Hello,

We sell small toys for children of five and up, and we want a line-following toy robot for our drawing range. The child draws a track with the black marker from the pack, and the robot drives along it. Lines are 5 to 8 mm wide on white paper, with bends of 60 mm radius or more. It should make at least 80 mm/s on a straight line.

The character is settled: white and orange, a big helmeted head with two glowing ring eyes in a dark face, and a large round hub on each side that looks like a wheel. Whether the hubs turn is up to you. The arms should stay where a child puts them. A pat anywhere on the head lights the eyes and plays a sound, but carrying the robot by its head must not set it off.

It has to stay within 130 mm wide, 70 mm deep and 120 mm high, with the arms in any position, and weigh no more than 120 g with cells. It runs at 6 V on four LR44 button cells, which we already buy (11.6 mm across, 5.4 mm high, though the standard allows 5.0 mm). One set should last 1.7 hours of play.

It must pass EN 71-1 and EN IEC 62115, including drops from 850 mm. The cells must be out of reach without a tool, and any fastener must stay attached when they are changed.

We expect to make 100,000 a year, and the cost leaving our factory should stay under 3.20 dollars with cells, without packing. We are a toy moulder with hand assembly. Our presses take tools with two slides at most, and we have no ultrasonic welding.

Please send us a design with your reasoning.

Kind regards

## Design

**What the track and the child ask for**

The robot steers by itself on paper, so each side needs its own drive. Running on paper takes an estimated 0.3 mN m at each wheel. The harder limit is the supply. At a steady drain an LR44 gives only about 0.055 Ah before four of them fall to 3.7 V, so 1.7 hours leaves 0.055 / 1.7 = 32 mA for everything. That figure rules the motors, eyes and sound. The child adds drops from 850 mm (1.0 J at the 120 g limit), tugs on the arms and pats far off the head's middle.

**Hubs that look like wheels but do not roll**

The obvious layout drives the big hubs. At 32 mm across and about 71 mm apart, they would need 143 to 1 for the same speed. In a 60 mm bend the inner one would have to run at 24.5/95.5, or 26%, of the outer one's speed, which is hard to hold on a small motor without feedback. I fix the hubs 2 mm clear of the paper and hide 12 mm wheels under the body, 37 mm apart. The inner wheel then runs at 41.5/78.5, or 53%.

The robot stands on both tyres and a rear skid. A front skid hangs 1 mm clear to catch it. The centre of mass is estimated at 3.2 mm behind the axle, and the rear skid stands 27.4 mm behind it, so the tyres carry 1 - 3.2/27.4 = 88%.

**A gear train that stands up**

Laid flat, the 34 mm gearbox, the 16 mm cell bay and the 16 mm sensor board would take 66 mm in a row before outer walls and gaps, in an oval body limited to 70 mm. So the train stands upright between cells and sensors, and the main board lies on top of it.

Two ordinary 130-size can motors would weigh about 34 g, over a quarter of the mass limit, and draw too much. I take 6 x 12 mm coreless motors of 1.5 g and 120 ohm, which turn 8,000 rpm at 3.7 V and 10 mA. Three steps of 9 to 28 teeth and one of 9 to 16 give 53.5 to 1. That makes 150 rpm, or 94 mm/s.

The last gear has only 16 teeth because the axle lies 6 mm above the paper: at module 0.4, a 28-tooth gear there would have a 6.0 mm tip radius and touch it. Two bigger steps instead of three would need about 49 teeth, 20 mm across, in a box 15 mm deep.

With both motors stalled on fresh cells, each takes 35 mA. At 3 mN m/A and an estimated 55% efficiency, the wheel gets 0.035 x 3 x 53.5 x 0.55 = 3.1 mN m, ten times the need. A tyre carrying 0.37 N slips at about 1.8 mN m (friction 0.8), so on fresh cells a blocked robot spins its wheels before the motors stall.

The gears are acetal, and the three between motor and axle run on 1 mm steel pins that both sides share. Each axle has a bearing on both sides of its wheel, so the robot's weight does not cock it.

**Reading a line from 4 mm up**

One infrared emitter sits between two phototransistors 10 mm apart, so an 8 mm line fits between them. They look at the paper 13 mm ahead of the axle. In a 60 mm bend the line has moved aside by 13² / 120 = 1.4 mm there, which brings the edge of an 8 mm line under one receiver, and the controller slows the wheel on that side. A 5 mm line gets there after 1.1 mm more of drift. A black baffle keeps the emitter's light from reaching the receivers except by way of the paper. The controller flashes the emitter and subtracts daylight.

**A head that is a button**

A touch foil would save several pieces, but it answers any hand that carries the robot by its head. So the head slides 1 mm down onto a tactile switch, and lifting it only pulls it against its stop. The risk is jamming when the pat lands on an ear, up to 37 mm off the axis. The neck therefore slides on an acetal post with two lands 28 mm apart overall. With friction of 0.25, 2 x 0.25 x 37 / 28 = 0.66, below the 1 at which it would lock. The spring starts at 2.6 mm x 0.42 N/mm = 1.1 N. A rubber pad takes up the last 0.4 mm of travel, so the neck's stop takes a hard blow, not the switch.

**Arms that stay put**

Each shoulder is a 7.2 mm acetal ball inside a two-part arm. A bare ball fit would depend on moulding tolerance for its friction. An O-ring squeezed by 0.25 mm sets it instead. The arm meets the stud's collar before the 4.2 mm neck, but a hard tug still loads that neck through the ball.

**Cells behind a screw that cannot get lost**

The cells lie in two pockets of two under a door. The M2 screw leaves its insert after 3.2 mm and then spins free in the door, its thread caught behind a tapped web. The pockets are not keyed, so plus and minus are moulded in the roof and a diode guards the boards if all four are reversed.

**Few tools, short hands**

At 100,000 a year the plastic pieces are injection moulded. The shells are ABS with walls of 1.2 to 1.4 mm: it takes drops better than polystyrene and, unlike polypropylene, it can be cemented where we cannot weld.

The cost aim decides how the pieces repeat. The gearbox could be two different halves, each with simpler features, but that means a second tool. I make both halves alike, with a peg on one side and a hole on the other, at the price of two slides. One compound gear serves six places, one drum serves both sides, and two arm tools make four arm halves. One 2 x 6 tapping screw serves 18 places. The head and torso split into front and rear, and their screws go in from behind.

**Wires and the order of building**

The sensor board carries the fuse, diode and latching power switch. Five wires join it to the main board. No two plugs on the main board are alike, so none can be swapped.

1. Contacts and sensor board go into the base.
2. The closed gearbox follows, then the main board. The open chassis can now be run on a track.
3. Head, neck, arms and drums are laid into the torso's front, and the rear closes over them.
4. Speaker and eye leads have spare loops, so they are plugged in before the upper body comes down on two screws.

For repair, the same two screws release the upper body.

**Check against the brief**

- Speed, 80 mm/s on a straight line: met by calculation, 94 mm/s, held by pulsing as long as the motors get 3.7 V. Once the cells themselves are down to 3.7 V, it isn't shown: 80 mm/s takes 2.5 x 80 / 94 + 1.2 = 3.33 V at the motors, so fuse, diode and transistor must be chosen to lose at most 0.37 V together. In a 60 mm bend the slowed inner wheel brings it down to 94 x 60 / 78.5 = 72 mm/s.
- Lines of 5 to 8 mm, bends of 60 mm: to be tested. Some black inks look pale in infrared, so the marker from the pack must be tried first. The paper must lie flat.
- Size, 130 x 70 x 120 mm: met. Width is at most 2 x (28 + 31) = 118 mm with the arms straight out, depth at most 64 mm with them forward, height 106 mm.
- Mass, 120 g: the design figure is 85 g. Adding up the pieces comes nearer 97 g. Both pass; to be weighed.
- 6 V and 1.7 hours: 0.055 Ah / 31 mA = 1.77 h on an estimated capacity. Thin margin, to be tested. If the cells give less, the drain must come down, first the motors' 20 mA.
- Head pat: about 3 N in the middle and 3 / (1 - 0.66) = 9 N at the ears. To be tested, as is carrying by the head.
- Arms stay put: to be tested.
- Cells: a tool is needed, and the screw stays in the door. Met.
- Cells only 5.0 mm high: contact not shown. Two leave 13.9 - 10.0 = 3.9 mm, and the contacts' leaves as drawn fill 2 x 1.57 = 3.1 mm. Their free height and force must be worked out for both cell heights.
- EN 71-1, EN IEC 62115 and drops: missed at the arms, which a hard tug can snap to sharp edges. The rest is to be tested.
- Tools: met, no welding and two slides at most, which the gearbox half and the side drum need.
- 3.20 dollars: not costed; parts, moulding and assembly must be added up before release. Repeated pieces, one common screw size and drives without encoders serve it.
- Character: met, with white and orange shells, two ring eyes in a black visor and 32 mm hubs.

The weakest spot is the slim upper arm. A 5.2 mm round section has 13.8 mm³ of bending resistance, so at 45 MPa and a 22 mm lever it breaks at about 28 N across the fist. A hard tug can snap it, and the broken ABS can cut a child. For a hard tug I take 90 N, the pull of EN 71-1's tension test on parts over 6 mm. The upper arm then needs 90 x 22 / 45 = 44 mm³, or 7.7 mm across. Thickening it alone doesn't help, since the neck of the shoulder stud would be the next to snap. Nor can that neck grow by itself: on the 7.2 mm ball it already fills 36° of the 61° that the socket opens to each side, and a thicker one takes away the arm's swing.

So before release the ball, neck, O-ring, socket and the stud's seat in the torso must be worked out together for that tug, and then tested with it. The model doesn't have this yet: it still shows the 5.2 mm upper arm and the 4.2 mm stud neck.

design.py (build123d, millimetres) builds the pieces and their assembly, and ends with product, the parts list, where each made piece names the folder of its shop programs. Its other words: bodies: what moves as one, the first standing still; joins: how the copies of a body hold; joints: a tree, each at 0 in the pose drawn; holds_by: the pair that keeps a setting, or hand, or load; flexible: thin and springy; stops: copies that meet at the end of a range; couples: gears, screws, belts and cables; followers: pushed along until they touch; rolls: how it runs on the floor; springs: their two ends; cables: drawn only; order: each copy with the way it comes from, and how far; show: about six seconds of the product at work; along: threaded on before the wire is fixed; yearly: how many are made in a year; spec: the ratings, loads, sizes and flows of such a product; drives: what moves each axis. Part 1 of 3:

FILE: design.py
"""Kids' Buddy line-following toy robot. It faces -y, and +x is its own left."""

import math
from functools import cache

from build123d import *


FRONT, REAR = -1, 1
BOTH = (1, -1)
UP, DOWN, AHEAD, BEHIND = (0, 0, 1), (0, 0, -1), (0, -1, 0), (0, 1, 0)
DRAFT, PILOT_DRAFT = 0.75, 0.6  # degrees, on ribs and posts, and in blind holes
LEAN = 0.001  # a half shell shrinks by this share for each mm from its seam: its draft
PLAY = 0.2  # running fit between mouldings
INSIDE_R, OUTSIDE_R, RIB_R = 0.6, 1.8, 0.4  # corners of neck and gearbox: half their wall inside, one wall more outside, less at a thin rib's root

# Tapping screw 2 x 6 and its bosses
SCREW_D, SCREW_L, SCREW_HEAD_D, SCREW_HEAD_H = 2, 6, 3.8, 1.66
PILOT_D, CLEAR_D, BOSS_D = 1.6, 2.2, 4.2
WELL_D, WELL_WALL, WELL_FLOOR = 4.2, 1, 1.3
NEST = 1  # a post enters the end of its well by this much
DOWEL_D, DOWEL_L, DOWEL_HOLE_D, PRESS = 1.6, 2.2, 1.7, 0.05

# Head; heights from its widest line
HEAD_Z = 72
HEAD_W, HEAD_CROWN, HEAD_JAW = 33.2, 31.7, 18.5
HEAD_DEPTH = {FRONT: 27.2, REAR: 29}
HEAD_PLAN_N, HEAD_CROWN_N, HEAD_JAW_N, HEAD_CHIN_N = 2.6, 2.2, 3.3, 4  # fullness: 2 is an ellipse
HEAD_WALL = 1.2
CHEEK_X, CHEEK_H, CHEEK_TUCK = 19.2, 0.7, 2.2  # side plates and cheeks stand proud beyond this line, which curves out under the chin
CREST_X, CREST_H, CREST_BROW_H, CREST_END_Z, CREST_EDGE_R = 11.6, 2, 1.1, 14, 1.5
HEAD_SCREWS = [(23.2, -8.3, 12), (-23.2, -8.3, 12), (0, 26.4, 8)]  # x, z, depth of the pilot
HEAD_POST_Y = -6
EAR_X, EAR_Z, EAR_TILT = 32.3, 6.8, 13
EAR_D, EAR_TOP_D, EAR_H, EAR_DISH_D = 16.8, 14, 3.7, 10
EAR_BRIM_D, EAR_BRIM_Z, EAR_BRIM_H, EAR_RIB = 18.8, -2.6, 1.1, 4.5

# Visor: its edge runs toward one point behind it, so that it seats like a wedge
VISOR_APEX = (0, 15, 8)
VISOR_BROW = [(0, -20.5, 22.1), (11, -19.5, 21.6), (20, -15.9, 20.3), (26.5, -9.3, 18.5)]
VISOR_SIDE = [(27.9, -8.6, 16.8), (29.9, -9.8, 11.5), (30.6, -11.8, 7), (29.6, -14.8, 3.2), (25, -20.6, -1.6), (21.3, -23.2, -4.3)]
VISOR_CHIN = [(19.3, -24.1, -6.3), (10.5, -26.6, -7), (0, -27.1, -7.3)]
VISOR_T, SEAT_T = 1.3, 1  # the visor, and the floor that it lies on
EYE_X, EYE_Z, EYE_D, PUPIL_D, EYE_BAR, EYE_SLANT = 16, 8.7, 14.4, 7.7, 0.9, 4.5
LENS_D, LENS_T, LENS_BRIDGE = 16.6, 1.1, 2.2
VISOR_POSTS = [(0, EYE_Z - 5.2), (0, EYE_Z + 5.2)]
VISOR_POST_Y = -15.5
TAB_W, TAB_T, TAB_END, TAB_TAPER = 6, 1.2, -7.5, 3  # a tab runs back from the brow through the seat, and carries the gate on its end, where nothing touches it

# Neck: it slides down a post against a spring, and its finger presses the head switch
NECK_D, NECK_WALL, NECK_LOW, NECK_TOP, NECK_TRAVEL = 31.2, 1.2, 48.6, 57.8, 1
NECK_LUG_X, NECK_LUG_W, NECK_LUG_T, NECK_RIB_X = 19, 8, 2.1, 16.8
COLLAR_BORE, COLLAR_FLOOR = NECK_D + 0.5, NECK_LOW - NECK_TRAVEL - PLAY  # the neck's skirt runs clear of the collar
GUIDE_LOW, GUIDE_TOP, GUIDE_LAND, GUIDE_PLAY = 54.8, 83, 3, 0.3  # a land at each end guides it over 28 mm, so that a press anywhere on the head slides it
POST_ROOT_D, POST_D, POST_TOP_D, NECK_WASHER_D = 10, 8, 5.2, 7
FOOT_Z, FOOT_T, FOOT_W, FOOT_L = 44.6, 1.6, 18, 24  # the post's foot lies in two channels of each torso half
CHANNEL_X, CHANNEL_WALL = 6.5, 0.9
FINGER_Y, FINGER_D, NECK_WIRE_Y = -9.9, 6, 10.2
SPRING_D, SPRING_WIRE, SPRING_COILS, SPRING_FREE = 12.6, 0.7, 3, 13
SPRING_Z = FOOT_Z + FOOT_T
SPRING_FITTED = NECK_TOP - NECK_WALL - SPRING_Z

# Torso and base; rows are z, half width, depth in front, depth behind and fullness
TORSO_ROWS = [(14, 27.9, 28.9, 32.8, 2.15), (20, 27.7, 28.2, 31.9, 2.15), (26, 27.2, 26.6, 29.7, 2.15), (32, 26.2, 24.6, 27, 2.15),
              (38, 24.7, 22.4, 23.9, 2.15), (44, 22.6, 19.9, 20.7, 2.15), (50, 19.9, 17.2, 17.5, 2.1), (56, 16.9, 14.3, 14.3, 2.1)]
SOLE_Z = 1.2
BASE_ROWS = [(SOLE_Z, 19.5, 22, 27.3, 2.5), (2.3, 22.1, 24.6, 29.3, 2.45), (4.1, 24.4, 26.6, 30.8, 2.35), (6.7, 26.1, 27.8, 31.7, 2.3),
             (9.8, 27.1, 28.3, 32.1, 2.2), (13.2, 27.5, 28.5, 32.3, 2.15), (16.6, 27.7, 28.7, 32.5, 2.15), (20, 27.9, 28.9, 32.7, 2.15)]
BODY_WALL = 1.4
FLOOR_Z = SOLE_Z + BODY_WALL
SEAM_Z, SEAM_RISE = 15.4, {FRONT: 0.11, REAR: 0.04}  # the seam climbs from the sides
NOTCH_Z, NOTCH_X, NOTCH_TOP_X = 16.5, 7.7, 11
FURROW_X, FURROW_FROM, FURROW_TO, FURROW_DEPTH = 11.3, 0.9, 2.5, 0.45  # it follows the notch, so far under it
COLLAR_Z, COLLAR_DIP, COLLAR_Y, COLLAR_LIP_R = 52.9, 3.9, 17, 0.7
BIB_H, BIB_TIP_Z, BIB_TIP_R, BIB_TOP_X, BIB_BEVEL = 0.7, 26.4, 7, 17.4, 0.9
BADGE_Z, BADGE_D, BADGE_RING_D, BADGE_DEPTH, BADGE_BEVEL, TICK_Z, TICK_W = 38.2, 9.3, 10.9, 0.5, 0.42, 29.6, 0.7
OVALS = [(0, 7.2, 5.4, 6.6), (8.1, 6.9, 3.5, 5.2), (-8.1, 6.9, 3.5, 5.2)]  # x, z, width, height
OVAL_DEPTH = 0.45
HUB_Z, HUB_X, HUB_FACE_R, HUB_R = 19.3, 29.3, 10.8, 16.2
TORSO_SCREWS = [(21.9, 26), (-21.9, 26)]  # x, z
BASE_SCREWS = {FRONT: (-9.6, -20.9), REAR: (-7.4, 24.6)}  # x, y
LUG_Z, LUG_H, RIB_T = 18.6, 5.4, 0.8  # a rib behind a face that shows is 0.6 of the wall
SPEAKER_Z, SPEAKER_Y, SOUND_HOLE_D, SOUND_PITCH = 33, 19.2, 2.3, 3.4

# Speaker
SPEAKER_D = 20  # outside diameter
SPEAKER_H = 4  # depth over all
SPEAKER_RIM = 1.6  # width of the gasket on the rim
SPEAKER_RIM_H = 0.5  # gasket thickness
SPEAKER_TRAY = 2  # basket depth, rim to floor
SPEAKER_FLOOR = 14.6  # diameter of the basket's floor
SPEAKER_CUP = 10  # magnet cup diameter
SPEAKER_VENT = 1.6  # vents in the floor
SPEAKER_OPEN = SPEAKER_D - 2 * SPEAKER_RIM

# Side drums; x from the inner rim
DRUM_X, DRUM_Z, DRUM_R, DRUM_TREAD, DRUM_W, DRUM_WALL = 29.6, 18, 15.7, 9.7, 12.1, 1.2
BAND_H, BAND_FROM, BAND_TO, BAND_TOP = 0.3, 2.8, 7.8, 6.3
COWL_Z, COWL_H = 4, 0.45
CENTRE_R, CENTRE_SEAT, GATE_ROOM = 14.1, 9.5, 0.3
CENTRE_PEGS = [(8.5, -1), (-8.5, -1), (0, -10.5)]  # y, z
TONGUES = [(12.1, 3.2, 27.55), (21.2, 2, 27.65)]  # one in the base's wall and one in the torso's: z, thickness, x of the wall's inside
TONGUE_W, TONGUE_NECK, TONGUE_END, TONGUE_SHOULDER, TONGUE_KEEL = 10.4, 7, 25.6, 29.2, 3.1

# Arms; from the middle of the shoulder ball
SHOULDER_X, SHOULDER_Z, STUD_TILT = 28, 46.9, 22
BALL_D, STUD_NECK_D, STUD_COLLAR_D, STUD_FLANGE_D, STUD_KEY, STUD_BORE = 7.2, 4.2, 6.4, 8, 4.8, 1.6  # the stud is stronger than the upper arm
STUD_COLLAR, STUD_SEAT, STUD_FLANGE, STUD_END = 4.5, 5.9, 8.4, 9.8  # along the stud; the arm stops on the collar, which spares the neck
SOCKET_MOUTH, SOCKET_DIP = 61, 13  # the mouth's half angle, and how far it points under the stud
RING_BORE, RING_CORD, RING_SQUEEZE = 3, 1, 0.25  # an O-ring presses the ball against the socket's lip, so that the arm stays as set
RING_AT = math.sqrt((BALL_D / 2 + RING_CORD / 2 - RING_SQUEEZE) ** 2 - ((RING_BORE + RING_CORD) / 2) ** 2)
PAD_R, FLAP_H, FLAP_R = 6.3, 0.3, 7.4
FLAP_TIP, PAD_INNER, PAD_OUTER = (0.6, -6), (-6.6, 1.2), (7, 2.4)
ARM_RISE, ARM_DROOP, CUFF_DROOP = 1.1, 27, 18.5
UPPER_ARM_R, ELBOW, FOREARM_END, FOREARM_R, WRIST_R = 2.6, 7.7, 24.4, 6.3, 3.4
FIST, FIST_END, FIST_R = 25.2, 30.8, 5.2
CUFF_R, CUFF_END_R, CUFF_FROM, CUFF_TO, CUFF_EDGE_R, RIVET, RIVET_D = 4.5, 6.1, 14.3, 22, 0.6, (12.3, -0.9), 3
ARM_WALL, ARM_DOWELS, ARM_DOWEL_L = 1.3, (8.8, 24.8), 1.8
ARM_SWING = {1: -6, -1: 0}

# Drive: 9/28, 9/28, 9/28 and 9/16 teeth give 53.5 to 1 and 94 mm/s
AXLE_Y, TYRE_D, TYRE_W, TRACK = -3, 12, 3, 37
AXLE_Z, AXLE_D, AXLE_X, AXLE_L = TYRE_D / 2, 1.5, 7.7, 14.5
RIM_D, RIM_RIB_D, RIM_RIB_W, TYRE_STRETCH = 8, 9.2, 1, 0.4
MODULE, PINION_TEETH, GEAR_TEETH, AXLE_TEETH, PINION_SHIFT, BACKLASH = 0.4, 9, 28, 16, 0.3, 0.08
GEAR_W, PINION_W, GEAR_HUB, GEAR_HUB_D, GEAR_PAD_D, AXLE_GEAR_W, MOTOR_PINION_W = 1.5, 2.9, 0.2, 2.6, 6.6, 2, 1.9
GEAR_X, GEAR_STEP, PIN_D, PIN_L = 1, 2.1, 1, 24
GEAR_GATE_R, AXLE_GATE_R, GATE_SINK = 1.3, 1.8, 0.45  # a gear's gate is sunk, so that its stub catches nothing
GATE_RECESS_D, GATE_WAY_D = 4, 4.2  # a compound gear is gated in a recess round its bore, and the gearbox bears on its pad only outside the gate's way
GEAR_PITCH = MODULE * ((GEAR_TEETH + PINION_TEETH) / 2 + PINION_SHIFT)
PIN_Z = [AXLE_Z + MODULE * ((AXLE_TEETH + PINION_TEETH) / 2 + PINION_SHIFT) + k * GEAR_PITCH for k in (2, 1, 0)]
MOTOR_Z = PIN_Z[0] + GEAR_PITCH
RATIO = (GEAR_TEETH / PINION_TEETH) ** 3 * AXLE_TEETH / PINION_TEETH
MOTOR_X, MOTOR_D, MOTOR_L, MOTOR_SHAFT_D, MOTOR_SHAFT_L, MOTOR_NOSE_D, MOTOR_RPM = 4.3, 6, 12, 0.8, 4, 2.2, 8000
MOTOR_PINION_X, CRUSH = 0.9, 0.03  # the shaft crushes the flats of the pinion's six-sided bore by this much
CRADLE_END, CRADLE_RIBS = MOTOR_X + MOTOR_L + 0.1, (11.6, 14.6)  # the halves clamp each motor on two ribs, which it crushes likewise
MOTOR_WIRE_D, MOTOR_WIRE_WAY = 0.6, 2.4
BOX_LOW, BOX_TOP, BOX_X, BOX_Y, BOX_WALL, BOX_BACK = 4.1, 38.2, 11.4, 7.5, 1.2, 1  # the back wall carries no shaft, and is thinner
BOX_FLANGE_X, BOX_FLANGE_T = 16.6, 1.5
YOKE_X, YOKE_Z, WHEEL_ROOM = 22, 16, 0.6  # the flange reaches over the wheel, so that the axle has a bearing on both sides of it
BOX_SCREW, BOX_DOWEL, BOX_FOOT, BOX_POST = (14.2, 27.2), (14.2, 14.5), (13.5, -4.5), (13.5, -6.4)  # each half has two feet: one on a peg, one screwed
SKIDS = [(-21, 1), (24.4, 0)]  # y, and clearance over the paper: the tyres stand 0.6 under the line between them
SKID_D = 4.6

# Cells: four IEC LR44 (AG13) in series, two to a pocket, behind a door with a captive screw
CELL_D, CELL_H, CELL_POCKET, BAY_Y, BAY_L, BAY_WALL = 11.6, 5.4, 11.9, 13.2, 13.9, 1.2
DIVIDER_W, DIVIDER_L, NAIL_NOTCH = 2, 2.8, 5  # a fingernail goes between the pockets, and lifts the cells out
DOOR_T, DOOR_SCREW_X, DOOR_EAR_D, DOOR_TONGUE_W = 1.3, 17.3, 6.3, 6
CELL_X, CELL_Z = (CELL_POCKET + DIVIDER_W) / 2, SOLE_Z + DOOR_T + CELL_POCKET / 2
BAY_W, BAY_TOP = 2 * CELL_POCKET + DIVIDER_W + PLAY, CELL_Z + CELL_D / 2 + PLAY
DOOR_SEAT_Z, DOOR_BOSS_Z, DOOR_BOSS_D = 3, 7.8, 5  # the screw's head seats on a tapped web, and the boss over it bears on the insert
DOOR_SCREW_L, WAIST_D, WAIST_L = 8, 1.5, 5  # the waist lets the screw back out 3.8; after 3.2 it has left the insert, and spins free in the door
INSERT_D, INSERT_L = 3, 4  # M2 heat-set insert; it is drawn at its hole's size, without the knurl that melts in
CONTACT_T, CONTACT_BEND_R, CONTACT_BAR, CONTACT_TAB_W, CONTACT_TAB_L, CONTACT_LEAF_W = 0.15, 0.6, 1.2, 3, 3, 3.4
CONTACT_W, CONTACT_H, CONTACT_WINDOW, CONTACT_SLIT = 7.8, 11.6, 8.5, 0.4  # a frame that slides into two grooves, with a leaf that rises from its lower bar
CONTACT_LEAF = [(0.4, 14.5), (5.5, -34), (1.6, 0)]  # straight lengths, each with the bend after it
GROOVE_W, GROOVE_LIP, GROOVE_LOW, CELL_STOP = 0.5, 1, 5.5, 1.3  # the grooves' lips stop a cell 0.25 past its place, which spares the leaf
POLE_Y, POLE_L, POLE_W, POLE_DEPTH = 3.2, 3.2, 0.8, 0.3  # plus and minus in the roof of each pocket

# Boards and what they carry
BOARD_T = 1
MAIN_BOARD_X, MAIN_BOARD_FRONT, MAIN_BOARD_REAR, MAIN_BOARD_CORNER = 16.5, -13.4, 12.5, 1.5
SENSOR_BOARD_Z, SENSOR_Y, SENSOR_PITCH, SENSOR_TIP_Z, OPTIC_D, OPTIC_H = 16.2, -16, 5, 4, 3, 5.2
SENSOR_SCREWS = [(-15.4, -14.25), (8.6, -21.9), (20.9, -12)]  # the power switch stands between the last two
BAFFLE_W, WINDOW_W, BAFFLE_Z, BAFFLE_MOUTH_W, OPTIC_FLANGE_D = 6.2, 5, FLOOR_Z + PLAY, 4.2, 3.8
SWITCH_AT, SWITCH_W, SWITCH_H, SWITCH_OUT, SWITCH_STEM, SWITCH_TRAVEL, SWITCH_LATCH = (14.2, -15.1), 8.5, 8.2, 12.5, 3.3, 2.5, 1.5
BUTTON_D, BUTTON_Z, BUTTON_H, BUTTON_EARS, BUTTON_EAR_T, BUTTON_SEAT = 7, 1, 4.1, 9.4, 1, 3.8
DISH_SLOPE = 52  # the dish is 11.7 across, and lets a grown fingertip follow the whole stroke
TACT_W, TACT_H, TACT_BODY_H, TACT_BUTTON_D, TACT_TRAVEL = 6, 2.5, 1.8, 3.5, 0.25
BUMPER_D, BUMPER_T, BUMPER_GAP = 6, 2, 0.35  # a rubber pad presses the switch, and gives 0.4 more until the neck meets its stop
FINGER_LOW = BOX_TOP + BOARD_T + TACT_H + BUMPER_GAP + BUMPER_T
EYE_BOARD, EYE_BOARD_ARM = (40, 16.4), 7.2
SENSOR_BOARD = [(-18.6, -11.1), (16.8, -11.1, 1), (18.4, -9.5), (23.2, -9.5), (23.2, -12.6), (17.5, -20.3), (9.6, -24.9), (4, -25.6), (-5.4, -25.6), (-5.4, -19.6, 1),
                (-7.6, -17.4, 1), (-18.6, -17.4)]
CELL_SOCKET, SENSOR_SOCKET = (-9.3, -14.25), (0, -22)  # JST SH sockets on the sensor board, which open upward
LINK_SOCKET, MOTOR_SOCKET_X, SPEAKER_SOCKET, EYE_SOCKET = (-10.2, -9.8), 13.1, (-9.3, 9.2), (13, 3.6)  # and those on the main board, each by the middle of its leads
PLUG_PITCH, PLUG_Z = 1, 1.4
EYE_PADS = [(8.5, -1.8), (6, -1.8)]
LEAD_HOLE_D, LEAD_PITCH, WIRE_D, SWITCH_PINS = 0.9, 2.54, 0.8, (2.5, 5)


# ---------------------------------------------------------------- forms that the pieces share

def outline(plane, *points):
    """A flat face through points (u, v); a third number rounds that corner."""
    corners = [plane.from_local_coords(p[:2]) for p in points]
    face = Face(Wire.make_polygon(corners))
    for corner, point in zip(corners, points):
        if len(point) > 2:
            face = face.fillet_2d(point[2], [min(face.vertices(), key=lambda v: (Vector(v) - corner).length)])
    return face


def turned(plane, *points):
    """An outline turned about the plane's x axis."""
    return Solid.revolve(outline(plane, *points), 360, Axis(plane.origin, plane.x_dir))


def post(tip, root, d, draft=DRAFT):
    """A post, or the pin that forms a hole: d across at its tip, and wider toward its root."""
    way = Vector(root) - Vector(tip)
    plane = Plane(tip, z_dir=way)
    if not draft:
        return Solid.make_cylinder(d / 2, way.length, plane)
    return Solid.make_cone(d / 2, d / 2 + way.length * math.tan(math.radians(draft)), way.length, plane)


def pilot(mouth, end, d=PILOT_D):
    """A blind hole that is d across at its mouth, and has a little draft."""
    return post(end, mouth, d - 2 * (Vector(end) - Vector(mouth)).length * math.tan(math.radians(PILOT_DRAFT)), PILOT_DRAFT)


def rib(xs, ys, zs, toward, draft=DRAFT):
    """A rib or pocket: the box xs, ys, zs at its tip, which points toward "+Y" or the like, and wider at its root."""
    k, spans = "XYZ".index(toward[1]), [sorted(xs), sorted(ys), sorted(zs)]
    way = [0, 0, 0]
    way[k] = -1 if toward[0] == "+" else 1
    tip = [sum(span) / 2 for span in spans]
    tip[k] = spans[k][way[k] < 0]
    w, h, length = (spans[(k + i) % 3][1] - spans[(k + i) % 3][0] for i in (1, 2, 0))
    more = length * math.tan(math.radians(draft))
    across = Vector([(0, 1, 0), (0, 0, 1), (1, 0, 0)][k])
    plane = Plane(tip, x_dir=across, z_dir=across.cross(Vector(way)))
    return Solid.make_wedge(w, length, h, -more, -more, w + more, h + more, Plane(plane.from_local_coords((-w / 2, 0, -h / 2)), across, plane.z_dir))


def inside_corners(part):
    """The edges in which two faces of a part meet in a hollow of 45 degrees or more."""
    normals = {}
    for face in part.faces():
        for edge in face.edges():
            normals.setdefault(edge, []).append(face.normal_at(edge @ 0.5))
    return ShapeList(edge for edge, pair in normals.items() if edge.length > 1 and pair[0].get_angle(pair[-1]) > 45 and edge.is_interior)


def oval(degrees, n):
    """A point on the unit superellipse of fullness n."""
    c, s = math.cos(math.radians(degrees)), math.sin(math.radians(degrees))
    r = (abs(c) ** n + abs(s) ** n) ** (-1 / n)
    return r * c, r * s


def rest(share, n):
    """How far that superellipse reaches one way, at this share of the other."""
    return (1 - abs(share) ** n) ** (1 / n)


def arch(side, z, w, depth, n, past, lean_z=0):
    """Half a section, front or rear. It starts a little past the seam, and leans in from there."""
    def spot(u, v):
        y = (depth + past) * v - past
        return Vector(w * u * (1 - LEAN * y), side * y, z - lean_z * LEAN * y)
    points = [spot(*oval(180 * k / 16, n)) for k in range(17)]
    ends = [(spot(u, 0.2 * way) - spot(u, 0)) for u, way in ((1, 1), (-1, -1))]
    curve = Edge.make_spline(points, ends, parameters=list(range(17)), scale=False)
    return Wire([curve, Edge.make_line(points[-1], points[0])])


def ring(points):
    return Wire([Edge.make_spline(points, periodic=True, parameters=list(range(len(points) + 1)))])


@cache
def helmet(side, grow=0.0, crown=0.0):
    """Half of the head's smooth form, grown all round, and by crown more at the top."""
    sections = []
    for k in range(21):
        angle = -66 + 7.5 * k
        across, up = oval(angle, HEAD_CROWN_N if angle > 0 else HEAD_JAW_N)
        z = up * (grow + (HEAD_CROWN + crown if angle > 0 else HEAD_JAW))
        deep = across if angle > 0 else rest(up, HEAD_CHIN_N)
        sections.append(arch(side, z, (HEAD_W + grow + 2 * crown) * across, (HEAD_DEPTH[side] + grow) * deep, HEAD_PLAN_N, 1.2 - 0.2 * grow, z))
    return Solid.make_loft(sections)


def helmet_band(side, at, stations):
    """A ruled body along x round the helmet's section at x = at; stations: x, how far it stands off that section, and its shift along x under the chin."""
    share = at / HEAD_W
    depth, crown, jaw = HEAD_DEPTH[side] * rest(share, HEAD_PLAN_N), HEAD_CROWN * rest(share, HEAD_CROWN_N), HEAD_JAW * rest(share, HEAD_JAW_N)
    unit = [oval(15 * k, HEAD_CROWN_N if 6 <= k <= 18 else HEAD_CHIN_N - 0.5) for k in range(24)]
    under = lambda u: min(1, max(0, u - 0.55) / 0.4) ** 2
    return Solid.make_loft([ring([(x + tuck * under(u), -side * (depth + off) * v, -u * (off + (crown if u < 0 else jaw))) for u, v in unit]) for x, off, tuck in stations], ruled=True)


def cheeks(side, inset=0.0):
    """The side plates and cheeks, or with an inset the hollows behind them."""
    x = CHEEK_X + 2 * inset
    flank = [(x - 4, -3, 0), (x - 2, -2.5, CHEEK_TUCK), (x + 2, 2.5, CHEEK_TUCK), (40, 2.5, 0)]
    return [helmet(side, CHEEK_H - inset) & helmet_band(side, x, [(hand * at, off, hand * tuck) for at, off, tuck in flank]) for hand in BOTH]


def crest(side, inset=0.0):
    """The raised crest, or with an inset the hollow under it."""
    x = CREST_X - inset
    band = helmet_band(side, CREST_X, [(-x - 2, -2.5, 0), (-x + 3.2, 4, 0), (x - 3.2, 4, 0), (x + 2, -2.5, 0)])
    above = Solid.extrude(outline(Plane.YZ.offset(-20), (side * 40, CREST_END_Z + 10 + inset), (-side * 5, CREST_END_Z - 12 + inset), (-side * 5, 45), (side * 40, 45)), (40, 0, 0))
    body = (helmet(side, CREST_BROW_H - inset, CREST_H - CREST_BROW_H) & (band & above)).solid()
    top = body.faces().sort_by(Axis.Y)[0 if side == FRONT else -1]
    return body if inset else body.fillet(CREST_EDGE_R, [edge for edge in top.edges() if abs(edge.center().X) > CREST_X - 2.5])


@cache
def visor_cone(grow=0.0):
    """The visor's edge, drawn out toward its apex; grow moves it outward by about so many mm."""
    apex = Vector(VISOR_APEX)

    def section(y):
        def spot(point, hand=1):
            ray = Vector(hand * point[0], *point[1:]) - apex
            ray += Vector(ray.X, 0, 2 * ray.Z).normalized() * grow * (ray.length / ray.Y) ** 2 * 0.8
            return apex + ray * ((y - apex.Y) / ray.Y)
        edges = [Edge.make_spline([spot(p, -1) for p in VISOR_BROW[:0:-1]] + [spot(p) for p in VISOR_BROW]),
                 Edge.make_spline([spot(p) for p in VISOR_CHIN] + [spot(p, -1) for p in VISOR_CHIN[-2::-1]])]
        for hand in BOTH:
            edges += [Edge.make_line(spot(VISOR_BROW[-1], hand), spot(VISOR_SIDE[0], hand)), Edge.make_spline([spot(p, hand) for p in VISOR_SIDE]),
                      Edge.make_line(spot(VISOR_SIDE[-1], hand), spot(VISOR_CHIN[0], hand))]
        return Wire(edges)
    return Solid.make_loft([section(-34 - grow), section(-2 + grow / 4)], ruled=True)


@cache
def tunic(side, grow=0.0):
    """Half of the torso's smooth form, grown all round."""
    return Solid.make_loft([arch(side, z, w + grow, grow + (front if side == FRONT else rear), n, 1.2 - 0.2 * grow) for z, w, front, rear, n in TORSO_ROWS])


@cache
def tub(grow=0.0):
    """The base's smooth form, grown all round."""
    sections = []
    for k, (z, w, front, rear, n) in enumerate(BASE_ROWS):
        below, above = BASE_ROWS[max(k - 1, 0)], BASE_ROWS[min(k + 1, len(BASE_ROWS) - 1)]
        slope = math.atan2(above[1] - below[1], above[0] - below[0]) if k else math.radians(80)
        out, down = grow * math.cos(slope), grow * math.sin(slope) if k else grow
        unit = [oval(90 + 11.25 * i, n) for i in range(32)]
        sections.append(ring([((w + out) * u, ((front if v < 0 else rear) + out) * v, z - down) for u, v in unit]))
    return Solid.make_loft(sections)


def hub(hand, grow=0.0):
    """The round swelling behind a side drum."""
    plane = Plane((0, 0, HUB_Z), x_dir=(hand, 0, 0), z_dir=(0, -1, 0.3))
    return turned(plane, (17, 0), (HUB_X + grow, 0), (HUB_X + grow, 1.5), (HUB_X - 0.4 + grow, HUB_FACE_R + 0.5 + 0.6 * grow, 2.5 + grow), (24.6 + 0.5 * grow, HUB_R - 0.6 + grow, 6 + grow), (17, HUB_R + 0.4 + grow))


def under_seam(lift=0.0):
    """All that lies under the seam between base and torso."""
    z = SEAM_Z + lift
    return Solid.extrude(outline(Plane.YZ.offset(-50), (-50, z + 50 * SEAM_RISE[FRONT]), (0, z), (50, z + 50 * SEAM_RISE[REAR]), (50, -20), (-50, -20)), (100, 0, 0))


def notch(grow=0.0):
    """The step of the seam at the front, where the torso reaches down into the base."""
    spread = (NOTCH_TOP_X - NOTCH_X) / 2
    low, x = NOTCH_Z - grow, NOTCH_X + grow / 4
    return Solid.extrude(outline(Plane.XZ.offset(20), (-x, low), (x, low), (x + 5 * spread, low + 5), (-x - 5 * spread, low + 5)), (0, -15, 0))


def over_collar(side, drop=0.0):
    """All that lies over the saddle of the collar."""
    top, edge = Vector(-30, -side * 3, COLLAR_Z + 0.1 - drop), Vector(-30, side * 24, COLLAR_Z - 1.8 * COLLAR_DIP - drop)
    saddle = Edge.make_three_point_arc(top, (-30, side * COLLAR_Y, COLLAR_Z - COLLAR_DIP - drop), edge)
    return Solid.extrude(Face(Wire([saddle, *Wire.make_polygon([edge, (-30, edge.Y, 60), (-30, top.Y, 60), top], close=False).edges()])), (60, 0, 0))


def ear_plane(hand):
    return Plane((hand * EAR_X, 0, EAR_Z), x_dir=(0, 1, 0), z_dir=(hand * math.cos(math.radians(EAR_TILT)), 0, math.sin(math.radians(EAR_TILT))))


def stud_plane(hand):
    """At the middle of a shoulder ball, with z along the stud into the torso."""
    return Plane((hand * SHOULDER_X, 0, SHOULDER_Z), x_dir=(0, 1, 0), z_dir=(-hand * math.cos(math.radians(STUD_TILT)), 0, -math.sin(math.radians(STUD_TILT))))


def square(plane, across):
    return Face.make_rect(across, across, plane)


# ---------------------------------------------------------------- head

def past_seam(side):
    """All that lies on the other half's side of the seam."""
    return rib((-60, 60), (0, -side * 40), (-40, 70), "+Z", 0)


def head_outside(side):
    """Half of the head, solid, with the holes for neck and ears."""
    with BuildPart() as head:
        add(helmet(side))
        add(cheeks(side))
        add(crest(side))
        add(past_seam(side), mode=Mode.SUBTRACT)
        with BuildPart(mode=Mode.SUBTRACT):
            add(post((0, 0, -22), (0, 0, NECK_TOP - HEAD_Z + 0.3), NECK_D + 0.3, 0))
            with Locations((0, 0, NECK_TOP - HEAD_Z - NECK_LUG_T / 2)):  # slots for the neck's lugs
                Box(2 * NECK_LUG_X + 0.6, NECK_LUG_W + 0.15, NECK_LUG_T + 0.1)
            for hand in BOTH:
                add(ear_plane(hand) * post((0, 0, EAR_BRIM_Z - 0.5), (0, 0, 5), EAR_D + PLAY, 0))
                add(ear_plane(hand) * post((0, 0, EAR_BRIM_Z - EAR_BRIM_H - 0.1), (0, 0, EAR_BRIM_Z + 0.05), EAR_BRIM_D + 0.4, 0))
    return head.part


def head_ribs(side):
    """Ribs that take the neck's lugs, and ribs behind the ears."""
    back = EAR_BRIM_Z - EAR_BRIM_H - 0.1
    return [r for hand in BOTH for r in (
        rib((hand * NECK_RIB_X, hand * (NECK_RIB_X + 1.2)), (-side * 3, side * 28), (-20, -11), "+Y" if side == FRONT else "-Y", 0.5),
        *[ear_plane(hand) * rib((side * 6, side * 22), (up - 0.6, up + 0.6), (back - 2.2, 0), "+X" if side == FRONT else "-X", 0.5) for up in (-EAR_RIB, EAR_RIB)])]


def lens_outline(grow=0.0):
    """Two rounds and the bridge between them, drawn through the face."""
    with BuildPart(mode=Mode.PRIVATE) as shape:
        with BuildSketch(Plane.XZ.offset(12)):
            with Locations((EYE_X, EYE_Z), (-EYE_X, EYE_Z)):
                Circle(LENS_D / 2 + grow)
            with Locations((0, EYE_Z)):
                Rectangle(2 * EYE_X, LENS_BRIDGE + 2 * grow)
        extrude(amount=20)
    return shape.part


def eye_rings(grow=0.0):
    """The four half rings through which the eyes shine."""
    with BuildPart(mode=Mode.PRIVATE) as shape:
        with BuildSketch(Plane.XZ.offset(12)):
            for hand in BOTH:
                with Locations((hand * EYE_X, EYE_Z)):
                    Circle(EYE_D / 2 + grow)
                    Circle(PUPIL_D / 2 - grow, mode=Mode.SUBTRACT)
                    Rectangle(EYE_D + 2, EYE_BAR - 2 * grow, rotation=-hand * EYE_SLANT, mode=Mode.SUBTRACT)
        extrude(amount=20)
    return shape.part


def tab_outline(z, grow=0.0):
    """The visor's tab from above. It narrows toward its end, and so leads the visor in."""
    start = VISOR_BROW[0][1] - 2
    wide = TAB_W / 2 + grow
    narrow = wide - (TAB_END - start) * math.tan(math.radians(TAB_TAPER))
    return outline(Plane.XY.offset(z), (-wide, start), (wide, start), (narrow, TAB_END), (-narrow, TAB_END))


def visor_tab():
    """Level with the brow's edge, and rising by its draft."""
    top = Plane((0, VISOR_BROW[0][1], VISOR_BROW[0][2] - 0.12), x_dir=(1, 0, 0), z_dir=Vector(UP).rotate(Axis.X, PILOT_DRAFT))
    return Solid.extrude(tab_outline(top.origin.Z - TAB_T - 1), (0, 0, TAB_T + 2)).split(top, Keep.BOTTOM).split(top.offset(-TAB_T))


def make_head_front():
    with BuildPart() as front:
        add(head_outside(FRONT))
        with BuildPart(mode=Mode.SUBTRACT):
            add(lens_outline(0.5))
            for x, z in VISOR_POSTS:
                add([post((x, VISOR_POST_Y, z), (x, -30, z), BOSS_D + PLAY), post((x, -10, z), (x, -20, z), CLEAR_D, 0)])
            add([pilot((x, HEAD_POST_Y + NEST + 0.2, z), (x, HEAD_POST_Y + NEST - depth, z)) for x, z, depth in HEAD_SCREWS])
            _, brow_y, brow_z = VISOR_BROW[0]  # the slot for the visor's tab; its roof ends on a land
            add([rib((-TAB_W / 2 - 0.1, TAB_W / 2 + 0.1), (y, VISOR_POST_Y), (brow_z - TAB_T - 0.3, brow_z + rise), "+Y", 0) for y, rise in ((brow_y - 2, 0.15), (brow_y + 1.6, 1))])
        add(visor_cone() - helmet(FRONT, -VISOR_T - 0.1), mode=Mode.SUBTRACT)
        with BuildPart(mode=Mode.SUBTRACT):  # the room inside, less all that stands in it
            add([helmet(FRONT, -HEAD_WALL), crest(FRONT, HEAD_WALL), *cheeks(FRONT, HEAD_WALL)])
            add([post((x, HEAD_POST_Y + NEST, z), (x, -30, z), BOSS_D) for x, z, _ in HEAD_SCREWS], mode=Mode.SUBTRACT)
            add([post((x, VISOR_POST_Y + WELL_FLOOR, z), (x, -30, z), BOSS_D + 2.4) for x, z in VISOR_POSTS], mode=Mode.SUBTRACT)
            add(head_ribs(FRONT), mode=Mode.SUBTRACT)
            add(visor_cone(1.4) - helmet(FRONT, -VISOR_T - SEAT_T - 0.1), mode=Mode.SUBTRACT)  # the visor's seat
    return front.part


def screw_well(x, seat, z):
    """The holes of a well that a screw goes down from behind: for its head, its shank, and the tip of the post that it draws in."""
    return post((x, seat + WELL_FLOOR, z), (x, 34, z), WELL_D, 0.5) + post((x, seat - 0.5, z), (x, seat + 2, z), CLEAR_D, 0) + post((x, seat, z), (x, seat - NEST - 0.3, z), BOSS_D + 0.15, 3)


def make_head_rear():
    wells = [post((x, HEAD_POST_Y, z), (x, 32, z), WELL_D + 2 * WELL_WALL, 0.5) for x, z, _ in HEAD_SCREWS]
    with BuildPart() as rear:
        add(head_outside(REAR))
        add([well & past_seam(REAR) for well in wells])
        add([screw_well(x, HEAD_POST_Y + NEST, z) for x, z, _ in HEAD_SCREWS], mode=Mode.SUBTRACT)
        with BuildPart(mode=Mode.SUBTRACT):
            add([helmet(REAR, -HEAD_WALL), crest(REAR, HEAD_WALL), *cheeks(REAR, HEAD_WALL)])
            add(wells, mode=Mode.SUBTRACT)
            add(head_ribs(REAR), mode=Mode.SUBTRACT)
    return rear.part


def make_visor():
    with BuildPart() as visor:
        add(helmet(FRONT) & (visor_cone(-0.12) + visor_tab()))
        with BuildPart(mode=Mode.SUBTRACT):
            add(helmet(FRONT, -VISOR_T) - visor_tab())
            add([post((x, VISOR_POST_Y, z), (x, -30, z), BOSS_D) for x, z in VISOR_POSTS], mode=Mode.SUBTRACT)
        for x, z in VISOR_POSTS:  # cored almost to the wall, so that the face shows no sink
            add(pilot((x, VISOR_POST_Y + 0.2, z), (x, VISOR_T + 0.3 - HEAD_DEPTH[FRONT] * rest(z / HEAD_CROWN, HEAD_CROWN_N), z)), mode=Mode.SUBTRACT)
        add(eye_rings(), mode=Mode.SUBTRACT)
    return visor.part


def make_eye_lens():
    with BuildPart() as lens:
        add(helmet(FRONT, -VISOR_T - 0.03) & lens_outline())  # the backing that spreads the light
        add(helmet(FRONT) & eye_rings(-0.08))
        add(helmet(FRONT, -VISOR_T - LENS_T - 0.03), mode=Mode.SUBTRACT)
    return lens.part


def make_ear_cap():
    r, low = EAR_D / 2, EAR_BRIM_Z - EAR_BRIM_H
    with BuildPart() as ear:
        revolve(outline(Plane.XZ, (0, EAR_H - 0.25), (EAR_DISH_D / 2, EAR_H - 0.4), (EAR_DISH_D / 2 + 0.4, EAR_H), (EAR_TOP_D / 2, EAR_H, 0.8), (r - 0.05, 0.6), (r, EAR_BRIM_Z),
                        (EAR_BRIM_D / 2 - 0.03, EAR_BRIM_Z), (EAR_BRIM_D / 2, low), (r - 1.15, low), (r - 1.3, 0.3), (EAR_TOP_D / 2 - 0.8, EAR_H - 1.6, 0.5), (0, EAR_H - 1.5)), Axis.Z)
    return ear.part


def make_neck():
    """The top of its skirt lies on z = 0. All over that, and all inside the skirt."""
    r, low, tip = NECK_D / 2, NECK_LOW - NECK_TOP, FINGER_LOW - NECK_TOP
    boss, top, wide, narrow = GUIDE_LOW - NECK_TOP, GUIDE_TOP - NECK_TOP, (POST_D + GUIDE_PLAY) / 2, (POST_TOP_D + GUIDE_PLAY) / 2
    with BuildPart() as neck:
        revolve(outline(Plane.XZ, (0, top), (narrow + NECK_WALL, top), (wide + NECK_WALL, 0, INSIDE_R), (r, 0, OUTSIDE_R), (r - 0.1, low), (0, low)), Axis.Z)
        with PolarLocations(0, 4, start_angle=45):  # gussets round the guide
            add(Solid.make_loft([outline(Plane.XY.offset(z), (x0, -y), (x1, -y), (x1, y), (x0, y)).outer_wire() for z, x0, x1, y in ((0, wide, r - 2.5, 0.5), (top / 2, wide - 0.5, wide + 0.3, 0.35))], ruled=True))
        fillet(neck.edges(Select.NEW), RIB_R)
        for hand in BOTH:  # lugs that the head's halves close on
            add(rib((hand * (r - 2.5), hand * NECK_LUG_X), (-NECK_LUG_W / 2, NECK_LUG_W / 2), (-NECK_LUG_T, 0), "+Z"))
            fillet(neck.edges(Select.NEW), INSIDE_R)
        revolve(outline(Plane.XZ, (0, top), (narrow, top), (narrow, top - GUIDE_LAND), (narrow + 0.5, top - GUIDE_LAND - 0.6), (wide, boss + GUIDE_LAND), (wide, boss + 0.3), (wide + 0.2, boss),
                        (wide + NECK_WALL - 0.1, boss), (wide + NECK_WALL, -NECK_WALL, RIB_R), (r - NECK_WALL, -NECK_WALL, INSIDE_R), (r - NECK_WALL + 0.1, low), (0, low)), Axis.Z, mode=Mode.SUBTRACT)
        add(post((0, FINGER_Y, tip), (0, FINGER_Y, -NECK_WALL), FINGER_D, 0.5))  # the finger over the switch, which also keeps the head from turning
        fillet(neck.edges(Select.LAST).sort_by(Axis.Z)[-1], INSIDE_R)
        add(post((0, FINGER_Y, tip + NECK_WALL), (0, FINGER_Y, 0), FINGER_D - 2.4, 0.5), mode=Mode.SUBTRACT)
        fillet(neck.edges(Select.LAST).sort_by(Axis.Z)[0], INSIDE_R)
        with BuildSketch(Plane.XY):  # way for the eye leads and their plug
            with Locations((0, NECK_WIRE_Y)):
                SlotOverall(6.4, 3.6)
        extrude(amount=-NECK_WALL, mode=Mode.SUBTRACT)
    return neck.part


def make_neck_post():
    shoulder, upper, r, top_r = GUIDE_LOW - NECK_TRAVEL, GUIDE_TOP - GUIDE_LAND - NECK_TRAVEL, POST_D / 2, POST_TOP_D / 2
    lower, core_end = shoulder + GUIDE_LAND, GUIDE_TOP - SCREW_L - 1
    with BuildPart() as guide:
        with BuildSketch(Plane.XY.offset(FOOT_Z)):  # a fork at each end: one for the neck's finger, one for the eye leads
            Rectangle(FOOT_W, FOOT_L)
            with Locations((0, FINGER_Y - 5), (0, 5 - FINGER_Y)):
                SlotCenterToCenter(10, FINGER_D + 0.3, rotation=90, mode=Mode.SUBTRACT)
        extrude(amount=FOOT_T)
        chamfer(guide.edges().filter_by(Axis.X), 0.3)
        revolve(outline(Plane.XZ, (0, SPRING_Z), (POST_ROOT_D / 2 + 0.1, SPRING_Z), (POST_ROOT_D / 2, shoulder), (r, shoulder), (r, lower), (r - 0.3, lower + 0.5),
                        (top_r + 0.15, upper - 0.4), (top_r, upper), (top_r, GUIDE_TOP - 0.3), (top_r - 0.3, GUIDE_TOP), (0, GUIDE_TOP)), Axis.Z)
        revolve(outline(Plane.XZ, (0, FOOT_Z), (r - 0.7, FOOT_Z), (r - 0.8, shoulder - 2), (r - 1.5, shoulder - 1), (top_r - 1.2, core_end - 0.6), (PILOT_D / 2, core_end),
                        (PILOT_D / 2, GUIDE_TOP), (0, GUIDE_TOP)), Axis.Z, mode=Mode.SUBTRACT)
    return guide.part


def make_neck_spring():
    with BuildPart() as spring:
        with BuildSketch():
            Circle(SPRING_D / 2)
            Circle(SPRING_D / 2 - SPRING_WIRE, mode=Mode.SUBTRACT)
        extrude(amount=SPRING_FITTED)
    return spring.part


# ---------------------------------------------------------------- torso

def bib():
    """The V of the chest, as a body along y whose flanks lean in toward the front."""
    def section(y, grow):
        r = BIB_TIP_R + grow
        middle = Vector(0, y, BIB_TIP_Z + BIB_TIP_R)
        flank = Vector(math.cos(math.radians(29)), 0, -math.sin(math.radians(29)))
        right = [middle + flank * r, Vector(12.6 + grow, y, 41.5), Vector(BIB_TOP_X + grow + 1, y, COLLAR_Z + 4)]
        left = [Vector(-p.X, y, p.Z) for p in right]
        return Wire([Edge.make_three_point_arc(left[0], middle - Vector(0, 0, r), right[0]), Edge.make_three_point_arc(*right), Edge.make_line(right[2], left[2]), Edge.make_three_point_arc(*left[::-1])])
    return Solid.make_loft([section(-1, 1.1), section(-32, -0.3)], ruled=True)


def chest_plate():
    """The raised V with its bevelled edge, the bevelled ring round the badge, and the tick under it."""
    floor = tunic(FRONT, BIB_H - BADGE_DEPTH)
    with BuildPart() as plate:
        add(tunic(FRONT, BIB_H) & bib())
        chamfer([edge for edge in plate.faces().sort_by(SortBy.AREA)[-1].edges() if edge.center().Z < COLLAR_Z], BIB_BEVEL)
        with BuildPart(mode=Mode.SUBTRACT):
            with BuildSketch(Plane.XZ.offset(18)):
                with Locations((0, BADGE_Z)):
                    Circle(BADGE_RING_D / 2)
                    Circle(BADGE_D / 2, mode=Mode.SUBTRACT)
            extrude(amount=12)
            add(floor, mode=Mode.SUBTRACT)
        chamfer([edge for edge in plate.edges(Select.LAST) if edge.is_closed and floor.distance_to(edge @ 0) > BADGE_DEPTH / 2], BADGE_BEVEL)
        with BuildPart(mode=Mode.SUBTRACT):
            with BuildSketch(Plane.XZ.offset(18)):
                with Locations((0, TICK_Z + 2)):
                    SlotOverall(4, TICK_W, rotation=90)
            extrude(amount=12)
            add(tunic(FRONT, BIB_H - BADGE_DEPTH + 0.1), mode=Mode.SUBTRACT)
    return plate.part


def collared(body, side):
    """Cut down to the saddle of the collar, with its lip rounded."""
    cut = (body - over_collar(side)).solid()
    return cut.fillet(COLLAR_LIP_R, [max(new_edges(body, combined=cut), key=lambda edge: side * edge.center().Y)])


def sound_holes():
    return [(SOUND_PITCH * (i + j / 2), SPEAKER_Z + SOUND_PITCH * j * math.sqrt(3) / 2) for i in range(-2, 3) for j in range(-2, 3) if abs(i + j) <= 2]


def tongue_slot(side, hand, grow=0.0):
    """The way for a drum's upper tongue, through the torso's seam."""
    (z, t, _), y = TONGUES[1], TONGUE_NECK / 2 + 0.05 + grow
    return rib((hand * (TONGUE_END + 0.5), hand * (HUB_X + 2)), (-side, side * y), (z - 0.1 - grow, z + t + 0.1 + grow), "-Y" if side == FRONT else "+Y", 3)

def lug_pocket(side):
    """The hollow between the lug for the base's screw and the wall, so that only thin ribs meet the wall."""
    (x, y), half = BASE_SCREWS[side], BOSS_D / 2 - RIB_T
    return rib((x - half, x + half), (y + side * (BOSS_D / 2 - 0.2), side * 36), (0, LUG_Z + LUG_H - RIB_T), "+Z", 0.5)


def channel(side, hand):
    """One of the channels that take the foot of the neck's post. They grip its end, and open toward the seam."""
    inward, outward = ("+Y", "-Y")[::-side]
    edge, slot = FOOT_W / 2 + 0.03, (FOOT_Z - 0.02, SPRING_Z + 0.02)
    return (rib((hand * CHANNEL_X, hand * (edge + CHANNEL_WALL + 0.1)), (0, side * 24), (FOOT_Z - CHANNEL_WALL - 0.1, SPRING_Z + CHANNEL_WALL + 0.1), inward, 0.5)
            - rib((0, hand * edge), (-side, side * (FOOT_L / 2 + 0.05)), slot, outward, 0.5)
            - rib((hand * (CHANNEL_X + CHANNEL_WALL), hand * (edge - 0.2)), (0, side * 24), (FOOT_Z + 0.15, SPRING_Z - 0.15), outward, 0.5))


def torso_outside(side):
    """Half of the torso, solid, with the holes for neck, shoulders and drums."""
    lug_x, lug_y = BASE_SCREWS[side]
    with BuildPart() as torso:
        add(collared(tunic(side), side))
        add([hub(hand) for hand in BOTH])
        add([stud_plane(hand) * post((0, 0, STUD_SEAT + 0.05), (0, 0, STUD_SEAT + 1.2), STUD_COLLAR_D + 1, 25) for hand in BOTH])  # the studs' collars lie on these
        if side == FRONT:
            add(collared(chest_plate(), side))
        add(past_seam(side), mode=Mode.SUBTRACT)
        add(under_seam() - notch(-0.1), mode=Mode.SUBTRACT)
        with BuildPart(mode=Mode.SUBTRACT):
            add(post((0, 0, COLLAR_FLOOR), (0, 0, 60), COLLAR_BORE, 0))
            add([pilot((lug_x, lug_y, LUG_Z - 0.5), (lug_x, lug_y, LUG_Z + LUG_H + 0.5)), *[tongue_slot(side, hand) for hand in BOTH]])
            for hand in BOTH:
                extrude(square(stud_plane(hand).offset(STUD_SEAT - 0.5), STUD_KEY + 0.1), STUD_END - STUD_SEAT, dir=stud_plane(hand).z_dir)
    return torso.part


def torso_room(side, posts):
    """The room in half of the torso, less all that stands in it."""
    inward = "+Y" if side == FRONT else "-Y"
    lug_x, lug_y = BASE_SCREWS[side]
    with BuildPart() as room:
        add(tunic(side, -BODY_WALL))
        add([hub(hand, -BODY_WALL) for hand in BOTH])
        add(over_collar(side, BODY_WALL), mode=Mode.SUBTRACT)
        with BuildPart(mode=Mode.SUBTRACT):
            add([channel(side, hand) for hand in BOTH])
            add(rib((lug_x - BOSS_D / 2, lug_x + BOSS_D / 2), (lug_y - side * BOSS_D / 2, side * 34), (LUG_Z, LUG_Z + LUG_H), inward, 0.5) - lug_pocket(side))  # the lug for the base's screw
            for hand in BOTH:  # seats of the shoulder studs
                add(stud_plane(hand) * rib((0, side * 14), (-STUD_FLANGE_D / 2 - 0.4, STUD_FLANGE_D / 2 + 0.4), (STUD_SEAT - 2, STUD_FLANGE - 0.05), "+X" if side == FRONT else "-X"))
            add(posts)
    return room.part


def make_torso_front():
    with BuildPart() as front:
        add(torso_outside(FRONT))
        add([pilot((x, 0.2, z), (x, -12.2, z)) for x, z in TORSO_SCREWS], mode=Mode.SUBTRACT)
        add(torso_room(FRONT, [post((x, 0, z), (x, -26, z), BOSS_D) for x, z in TORSO_SCREWS]), mode=Mode.SUBTRACT)
    return front.part


def make_torso_rear():
    wells = [post((x, -NEST, z), (x, 26, z), WELL_D + 2 * WELL_WALL, 0.5) for x, z in TORSO_SCREWS]
    with BuildPart() as speaker_ring:
        add(post((0, SPEAKER_Y, SPEAKER_Z), (0, 34, SPEAKER_Z), SPEAKER_D - 0.3))
        for k in range(3):  # three ribs centre the speaker on the ring
            add(Pos(0, 0, SPEAKER_Z) * Rot(0, 120 * k, 0) * rib((-0.5, 0.5), (SPEAKER_Y - 1.2, 34), (SPEAKER_D / 2 - 1, SPEAKER_D / 2 + 1.2), "-Y", 0.5))
        add([post((0, 35, SPEAKER_Z), (0, 10, SPEAKER_Z), SPEAKER_OPEN + 0.4), post((0, SPEAKER_Y, SPEAKER_Z), (0, SPEAKER_Y - 2, SPEAKER_Z), SPEAKER_D + PLAY, 2)], mode=Mode.SUBTRACT)
    with BuildPart() as rear:
        add(torso_outside(REAR))
        add([well & past_seam(REAR) for well in wells])
        add([screw_well(x, 0, z) for x, z in TORSO_SCREWS], mode=Mode.SUBTRACT)
        add([post((x, SPEAKER_Y - 1, z), (x, 32, z), SOUND_HOLE_D, 0) for x, z in sound_holes()], mode=Mode.SUBTRACT)
        add(torso_room(REAR, [*wells, speaker_ring.part]), mode=Mode.SUBTRACT)
    return rear.part


def dowel(root, way, length=DOWEL_L):
    """A moulded pin with a lead-in."""
    r = DOWEL_D / 2
    return turned(Plane(root, x_dir=way, z_dir=Plane(root, z_dir=way).x_dir), (0, 0), (0, r), (length - 0.3, r), (length, r - 0.3), (length, 0))


# ---------------------------------------------------------------- arms

def arm_plane(droop=ARM_DROOP, along=0.0):
    """With x along the forearm, from over the shoulder ball, and z toward the front."""
    origin = Vector(0, 0, ARM_RISE) + Vector(math.cos(math.radians(ARM_DROOP)), 0, -math.sin(math.radians(ARM_DROOP))) * along
    return Plane(origin, x_dir=(math.cos(math.radians(droop)), 0, -math.sin(math.radians(droop))), z_dir=(0, -1, 0))


def pad_wedge():
    """The V in which the shoulder pad ends below, a little narrower toward the front."""
    tip, inner, outer = Vector(FLAP_TIP), Vector(PAD_INNER), Vector(PAD_OUTER)
    corners = [(*FLAP_TIP, 1.4), tuple(tip + (outer - tip) * 1.6)[:2], (0, 14), tuple(tip + (inner - tip) * 1.6)[:2]]
    return Solid.extrude_taper(outline(Plane.XZ, *corners), (0, -8, 0), 2)


@cache
def arm_skin():
    """The front half of an arm, solid, from the middle of the shoulder ball."""
    with BuildPart() as arm:
        with BuildPart():  # shoulder pad, and its pointed flap
            add(Solid.make_sphere(PAD_R, Plane.XZ))
            add(Solid.make_sphere(PAD_R + FLAP_H, Plane.XZ) & post((FLAP_TIP[0], -8, FLAP_TIP[1]), (FLAP_TIP[0], -3, FLAP_TIP[1]), 2 * FLAP_R - 1, 12))
            add(pad_wedge(), mode=Mode.INTERSECT)
        add(turned(arm_plane(), (2, 0), (2, UPPER_ARM_R), (ELBOW + 1, UPPER_ARM_R), (ELBOW + 1.5, 3.5), (CUFF_FROM, 4.3, 20), (FOREARM_END - 1.2, FOREARM_R + 0.3, 1.6),
                   (FOREARM_END, WRIST_R), (FIST, WRIST_R), (FIST + 0.4, FIST_R + 0.15, 0.7), (FIST_END - 0.2, FIST_R - 0.6, 4.3), (FIST_END, 0)))
        with BuildPart() as cuff:  # the cuff over the forearm, which ends on a slant
            add(turned(arm_plane(CUFF_DROOP, ELBOW), (-0.2, 0), (0.15, CUFF_R + 0.2, 0.8), (3.6, CUFF_END_R - 0.35, 6), (15, CUFF_END_R + 0.05), (15, 0)))
            slant = Vector(CUFF_TO - CUFF_FROM, 11)
            add(Solid.extrude_taper(outline(arm_plane(), (0, -10), (CUFF_FROM - slant.X / 2, -10), (CUFF_TO + slant.X / 2, 12), (0, 12)), (0, -8, 0), 4), mode=Mode.INTERSECT)
            fillet([edge for edge in cuff.edges(Select.NEW) if edge.center().Y < -1 and edge.center().X > CUFF_FROM and edge.geom_type != GeomType.LINE], CUFF_EDGE_R)
        split(bisect_by=Plane.XZ, keep=Keep.TOP)
        with Locations(arm_plane().offset(CUFF_END_R - 0.9)):
            with Locations(RIVET):  # round mark at the elbow
                Cone(RIVET_D / 2 - 0.2, RIVET_D / 2 + 0.8, 2, align=(Align.CENTER, Align.CENTER, Align.MIN), mode=Mode.SUBTRACT)
                with Locations((0, 0, -0.7)):
                    Sphere(RIVET_D / 2 - 0.25)
    return arm.part


def socket_plane():
    """With x out of the socket's mouth."""
    return Plane((0, 0, 0), x_dir=stud_plane(1).z_dir.rotate(Axis.Y, -SOCKET_DIP), z_dir=(0, -1, 0))


def socket_mouth(grow=0.0):
    """The cone in which the stud swings."""
    reach = 9
    return turned(socket_plane(), (-grow, 0), (reach, reach * math.tan(math.radians(SOCKET_MOUTH))), (reach, 0))


@cache
def arm_half():
    with BuildPart() as half:
        add(arm_skin())
        add(socket_mouth(), mode=Mode.SUBTRACT)
        add(Solid.make_sphere((BALL_D + PLAY / 2) / 2, Plane.XZ), mode=Mode.SUBTRACT)
        floor, r = -RING_AT - RING_CORD / 2, RING_BORE / 2 + RING_CORD + 0.1
        add(turned(socket_plane(), (floor, 0), (floor, r), (-1, r), (-1, 0)), mode=Mode.SUBTRACT)  # the O-ring's seat
        add(turned(arm_plane(), (ARM_DOWELS[0] + 1.7, 0), (ARM_DOWELS[0] + 2, 2.3), (FOREARM_END - 2.3, FOREARM_R - ARM_WALL, 0.8), (FOREARM_END - ARM_WALL, 0)), mode=Mode.SUBTRACT)
        add(Pos(0, 0, 0.8) * turned(arm_plane(CUFF_DROOP, ELBOW), (3, 0), (3.3, 3.1), (5, 3.6), (11.2, 3.6), (11.5, 0)), mode=Mode.SUBTRACT)
        add(turned(arm_plane(), (FIST + ARM_WALL, 0), (FIST + ARM_WALL + 0.3, FIST_R - ARM_WALL), (FIST_END - ARM_WALL - 0.2, FIST_R - ARM_WALL - 0.4, 2.6), (FIST_END - ARM_WALL, 0)), mode=Mode.SUBTRACT)  # forearm, cuff and fist are hollow
    return half.part


def make_arm_socket_half():
    """The front of the left arm and the back of the right one."""
    with BuildPart() as half:
        add(arm_half())
        add([arm_plane() * post((along, 0, ARM_DOWEL_L + 0.4), (along, 0, -1), DOWEL_HOLE_D, 0) for along in ARM_DOWELS], mode=Mode.SUBTRACT)
    return half.part


def make_arm_pin_half():
    """The back of the left arm and the front of the right one."""
    with BuildPart() as half:
        add(arm_half().mirror(Plane.XZ))
        add([dowel(arm_plane().from_local_coords((along, 0, 0)), (0, -1, 0), ARM_DOWEL_L) for along in ARM_DOWELS])
    return half.part


def make_shoulder_stud():
    """The ball lies at the origin, and the stud runs along +z."""
    with BuildPart() as stud:
        Sphere(BALL_D / 2)
        revolve(outline(Plane.XZ, (0, 0), (STUD_NECK_D / 2, 0), (STUD_NECK_D / 2, STUD_COLLAR - 1.25), (STUD_COLLAR_D / 2, STUD_COLLAR), (STUD_COLLAR_D / 2, STUD_SEAT), (0, STUD_SEAT)), Axis.Z)
        extrude(square(Plane.XY.offset(STUD_SEAT), STUD_KEY), STUD_FLANGE - STUD_SEAT, dir=(0, 0, 1))  # keyed in the torso's wall
        add(post((0, 0, STUD_FLANGE), (0, 0, STUD_END), STUD_FLANGE_D, 0))
        add(post((0, 0, -1), (0, 0, STUD_END), STUD_BORE - 0.2, 0.5), mode=Mode.SUBTRACT)
    return stud.part


# ---------------------------------------------------------------- side drums

def drum_dome(grow=0.0):
    """The drum's smooth form, from its inner rim outward along x."""
    r = DRUM_R + grow
    return turned(Plane.XZ, (-1 - grow, 0), (-1 - grow, r), (BAND_FROM + 1, r), (DRUM_TREAD + 0.3 + grow, r - 0.1, max(1 + grow, 0.4)), (DRUM_W - 0.4 + grow, 11.5 + grow / 2, 9 + grow), (DRUM_W + grow, 0))


def centre_outline(x, grow=0.0):
    """The white centre: a round with its top cut off under the cowl."""
    with BuildSketch(Plane.YZ.offset(x), mode=Mode.PRIVATE) as shape:
        Circle(CENTRE_R + grow)
        with Locations((0, COWL_Z + grow + 10)):
            Rectangle(40, 20, mode=Mode.SUBTRACT)
        fillet(shape.vertices().group_by(Axis.Y)[-1], 0.8 + max(grow, 0))
    return shape.sketch
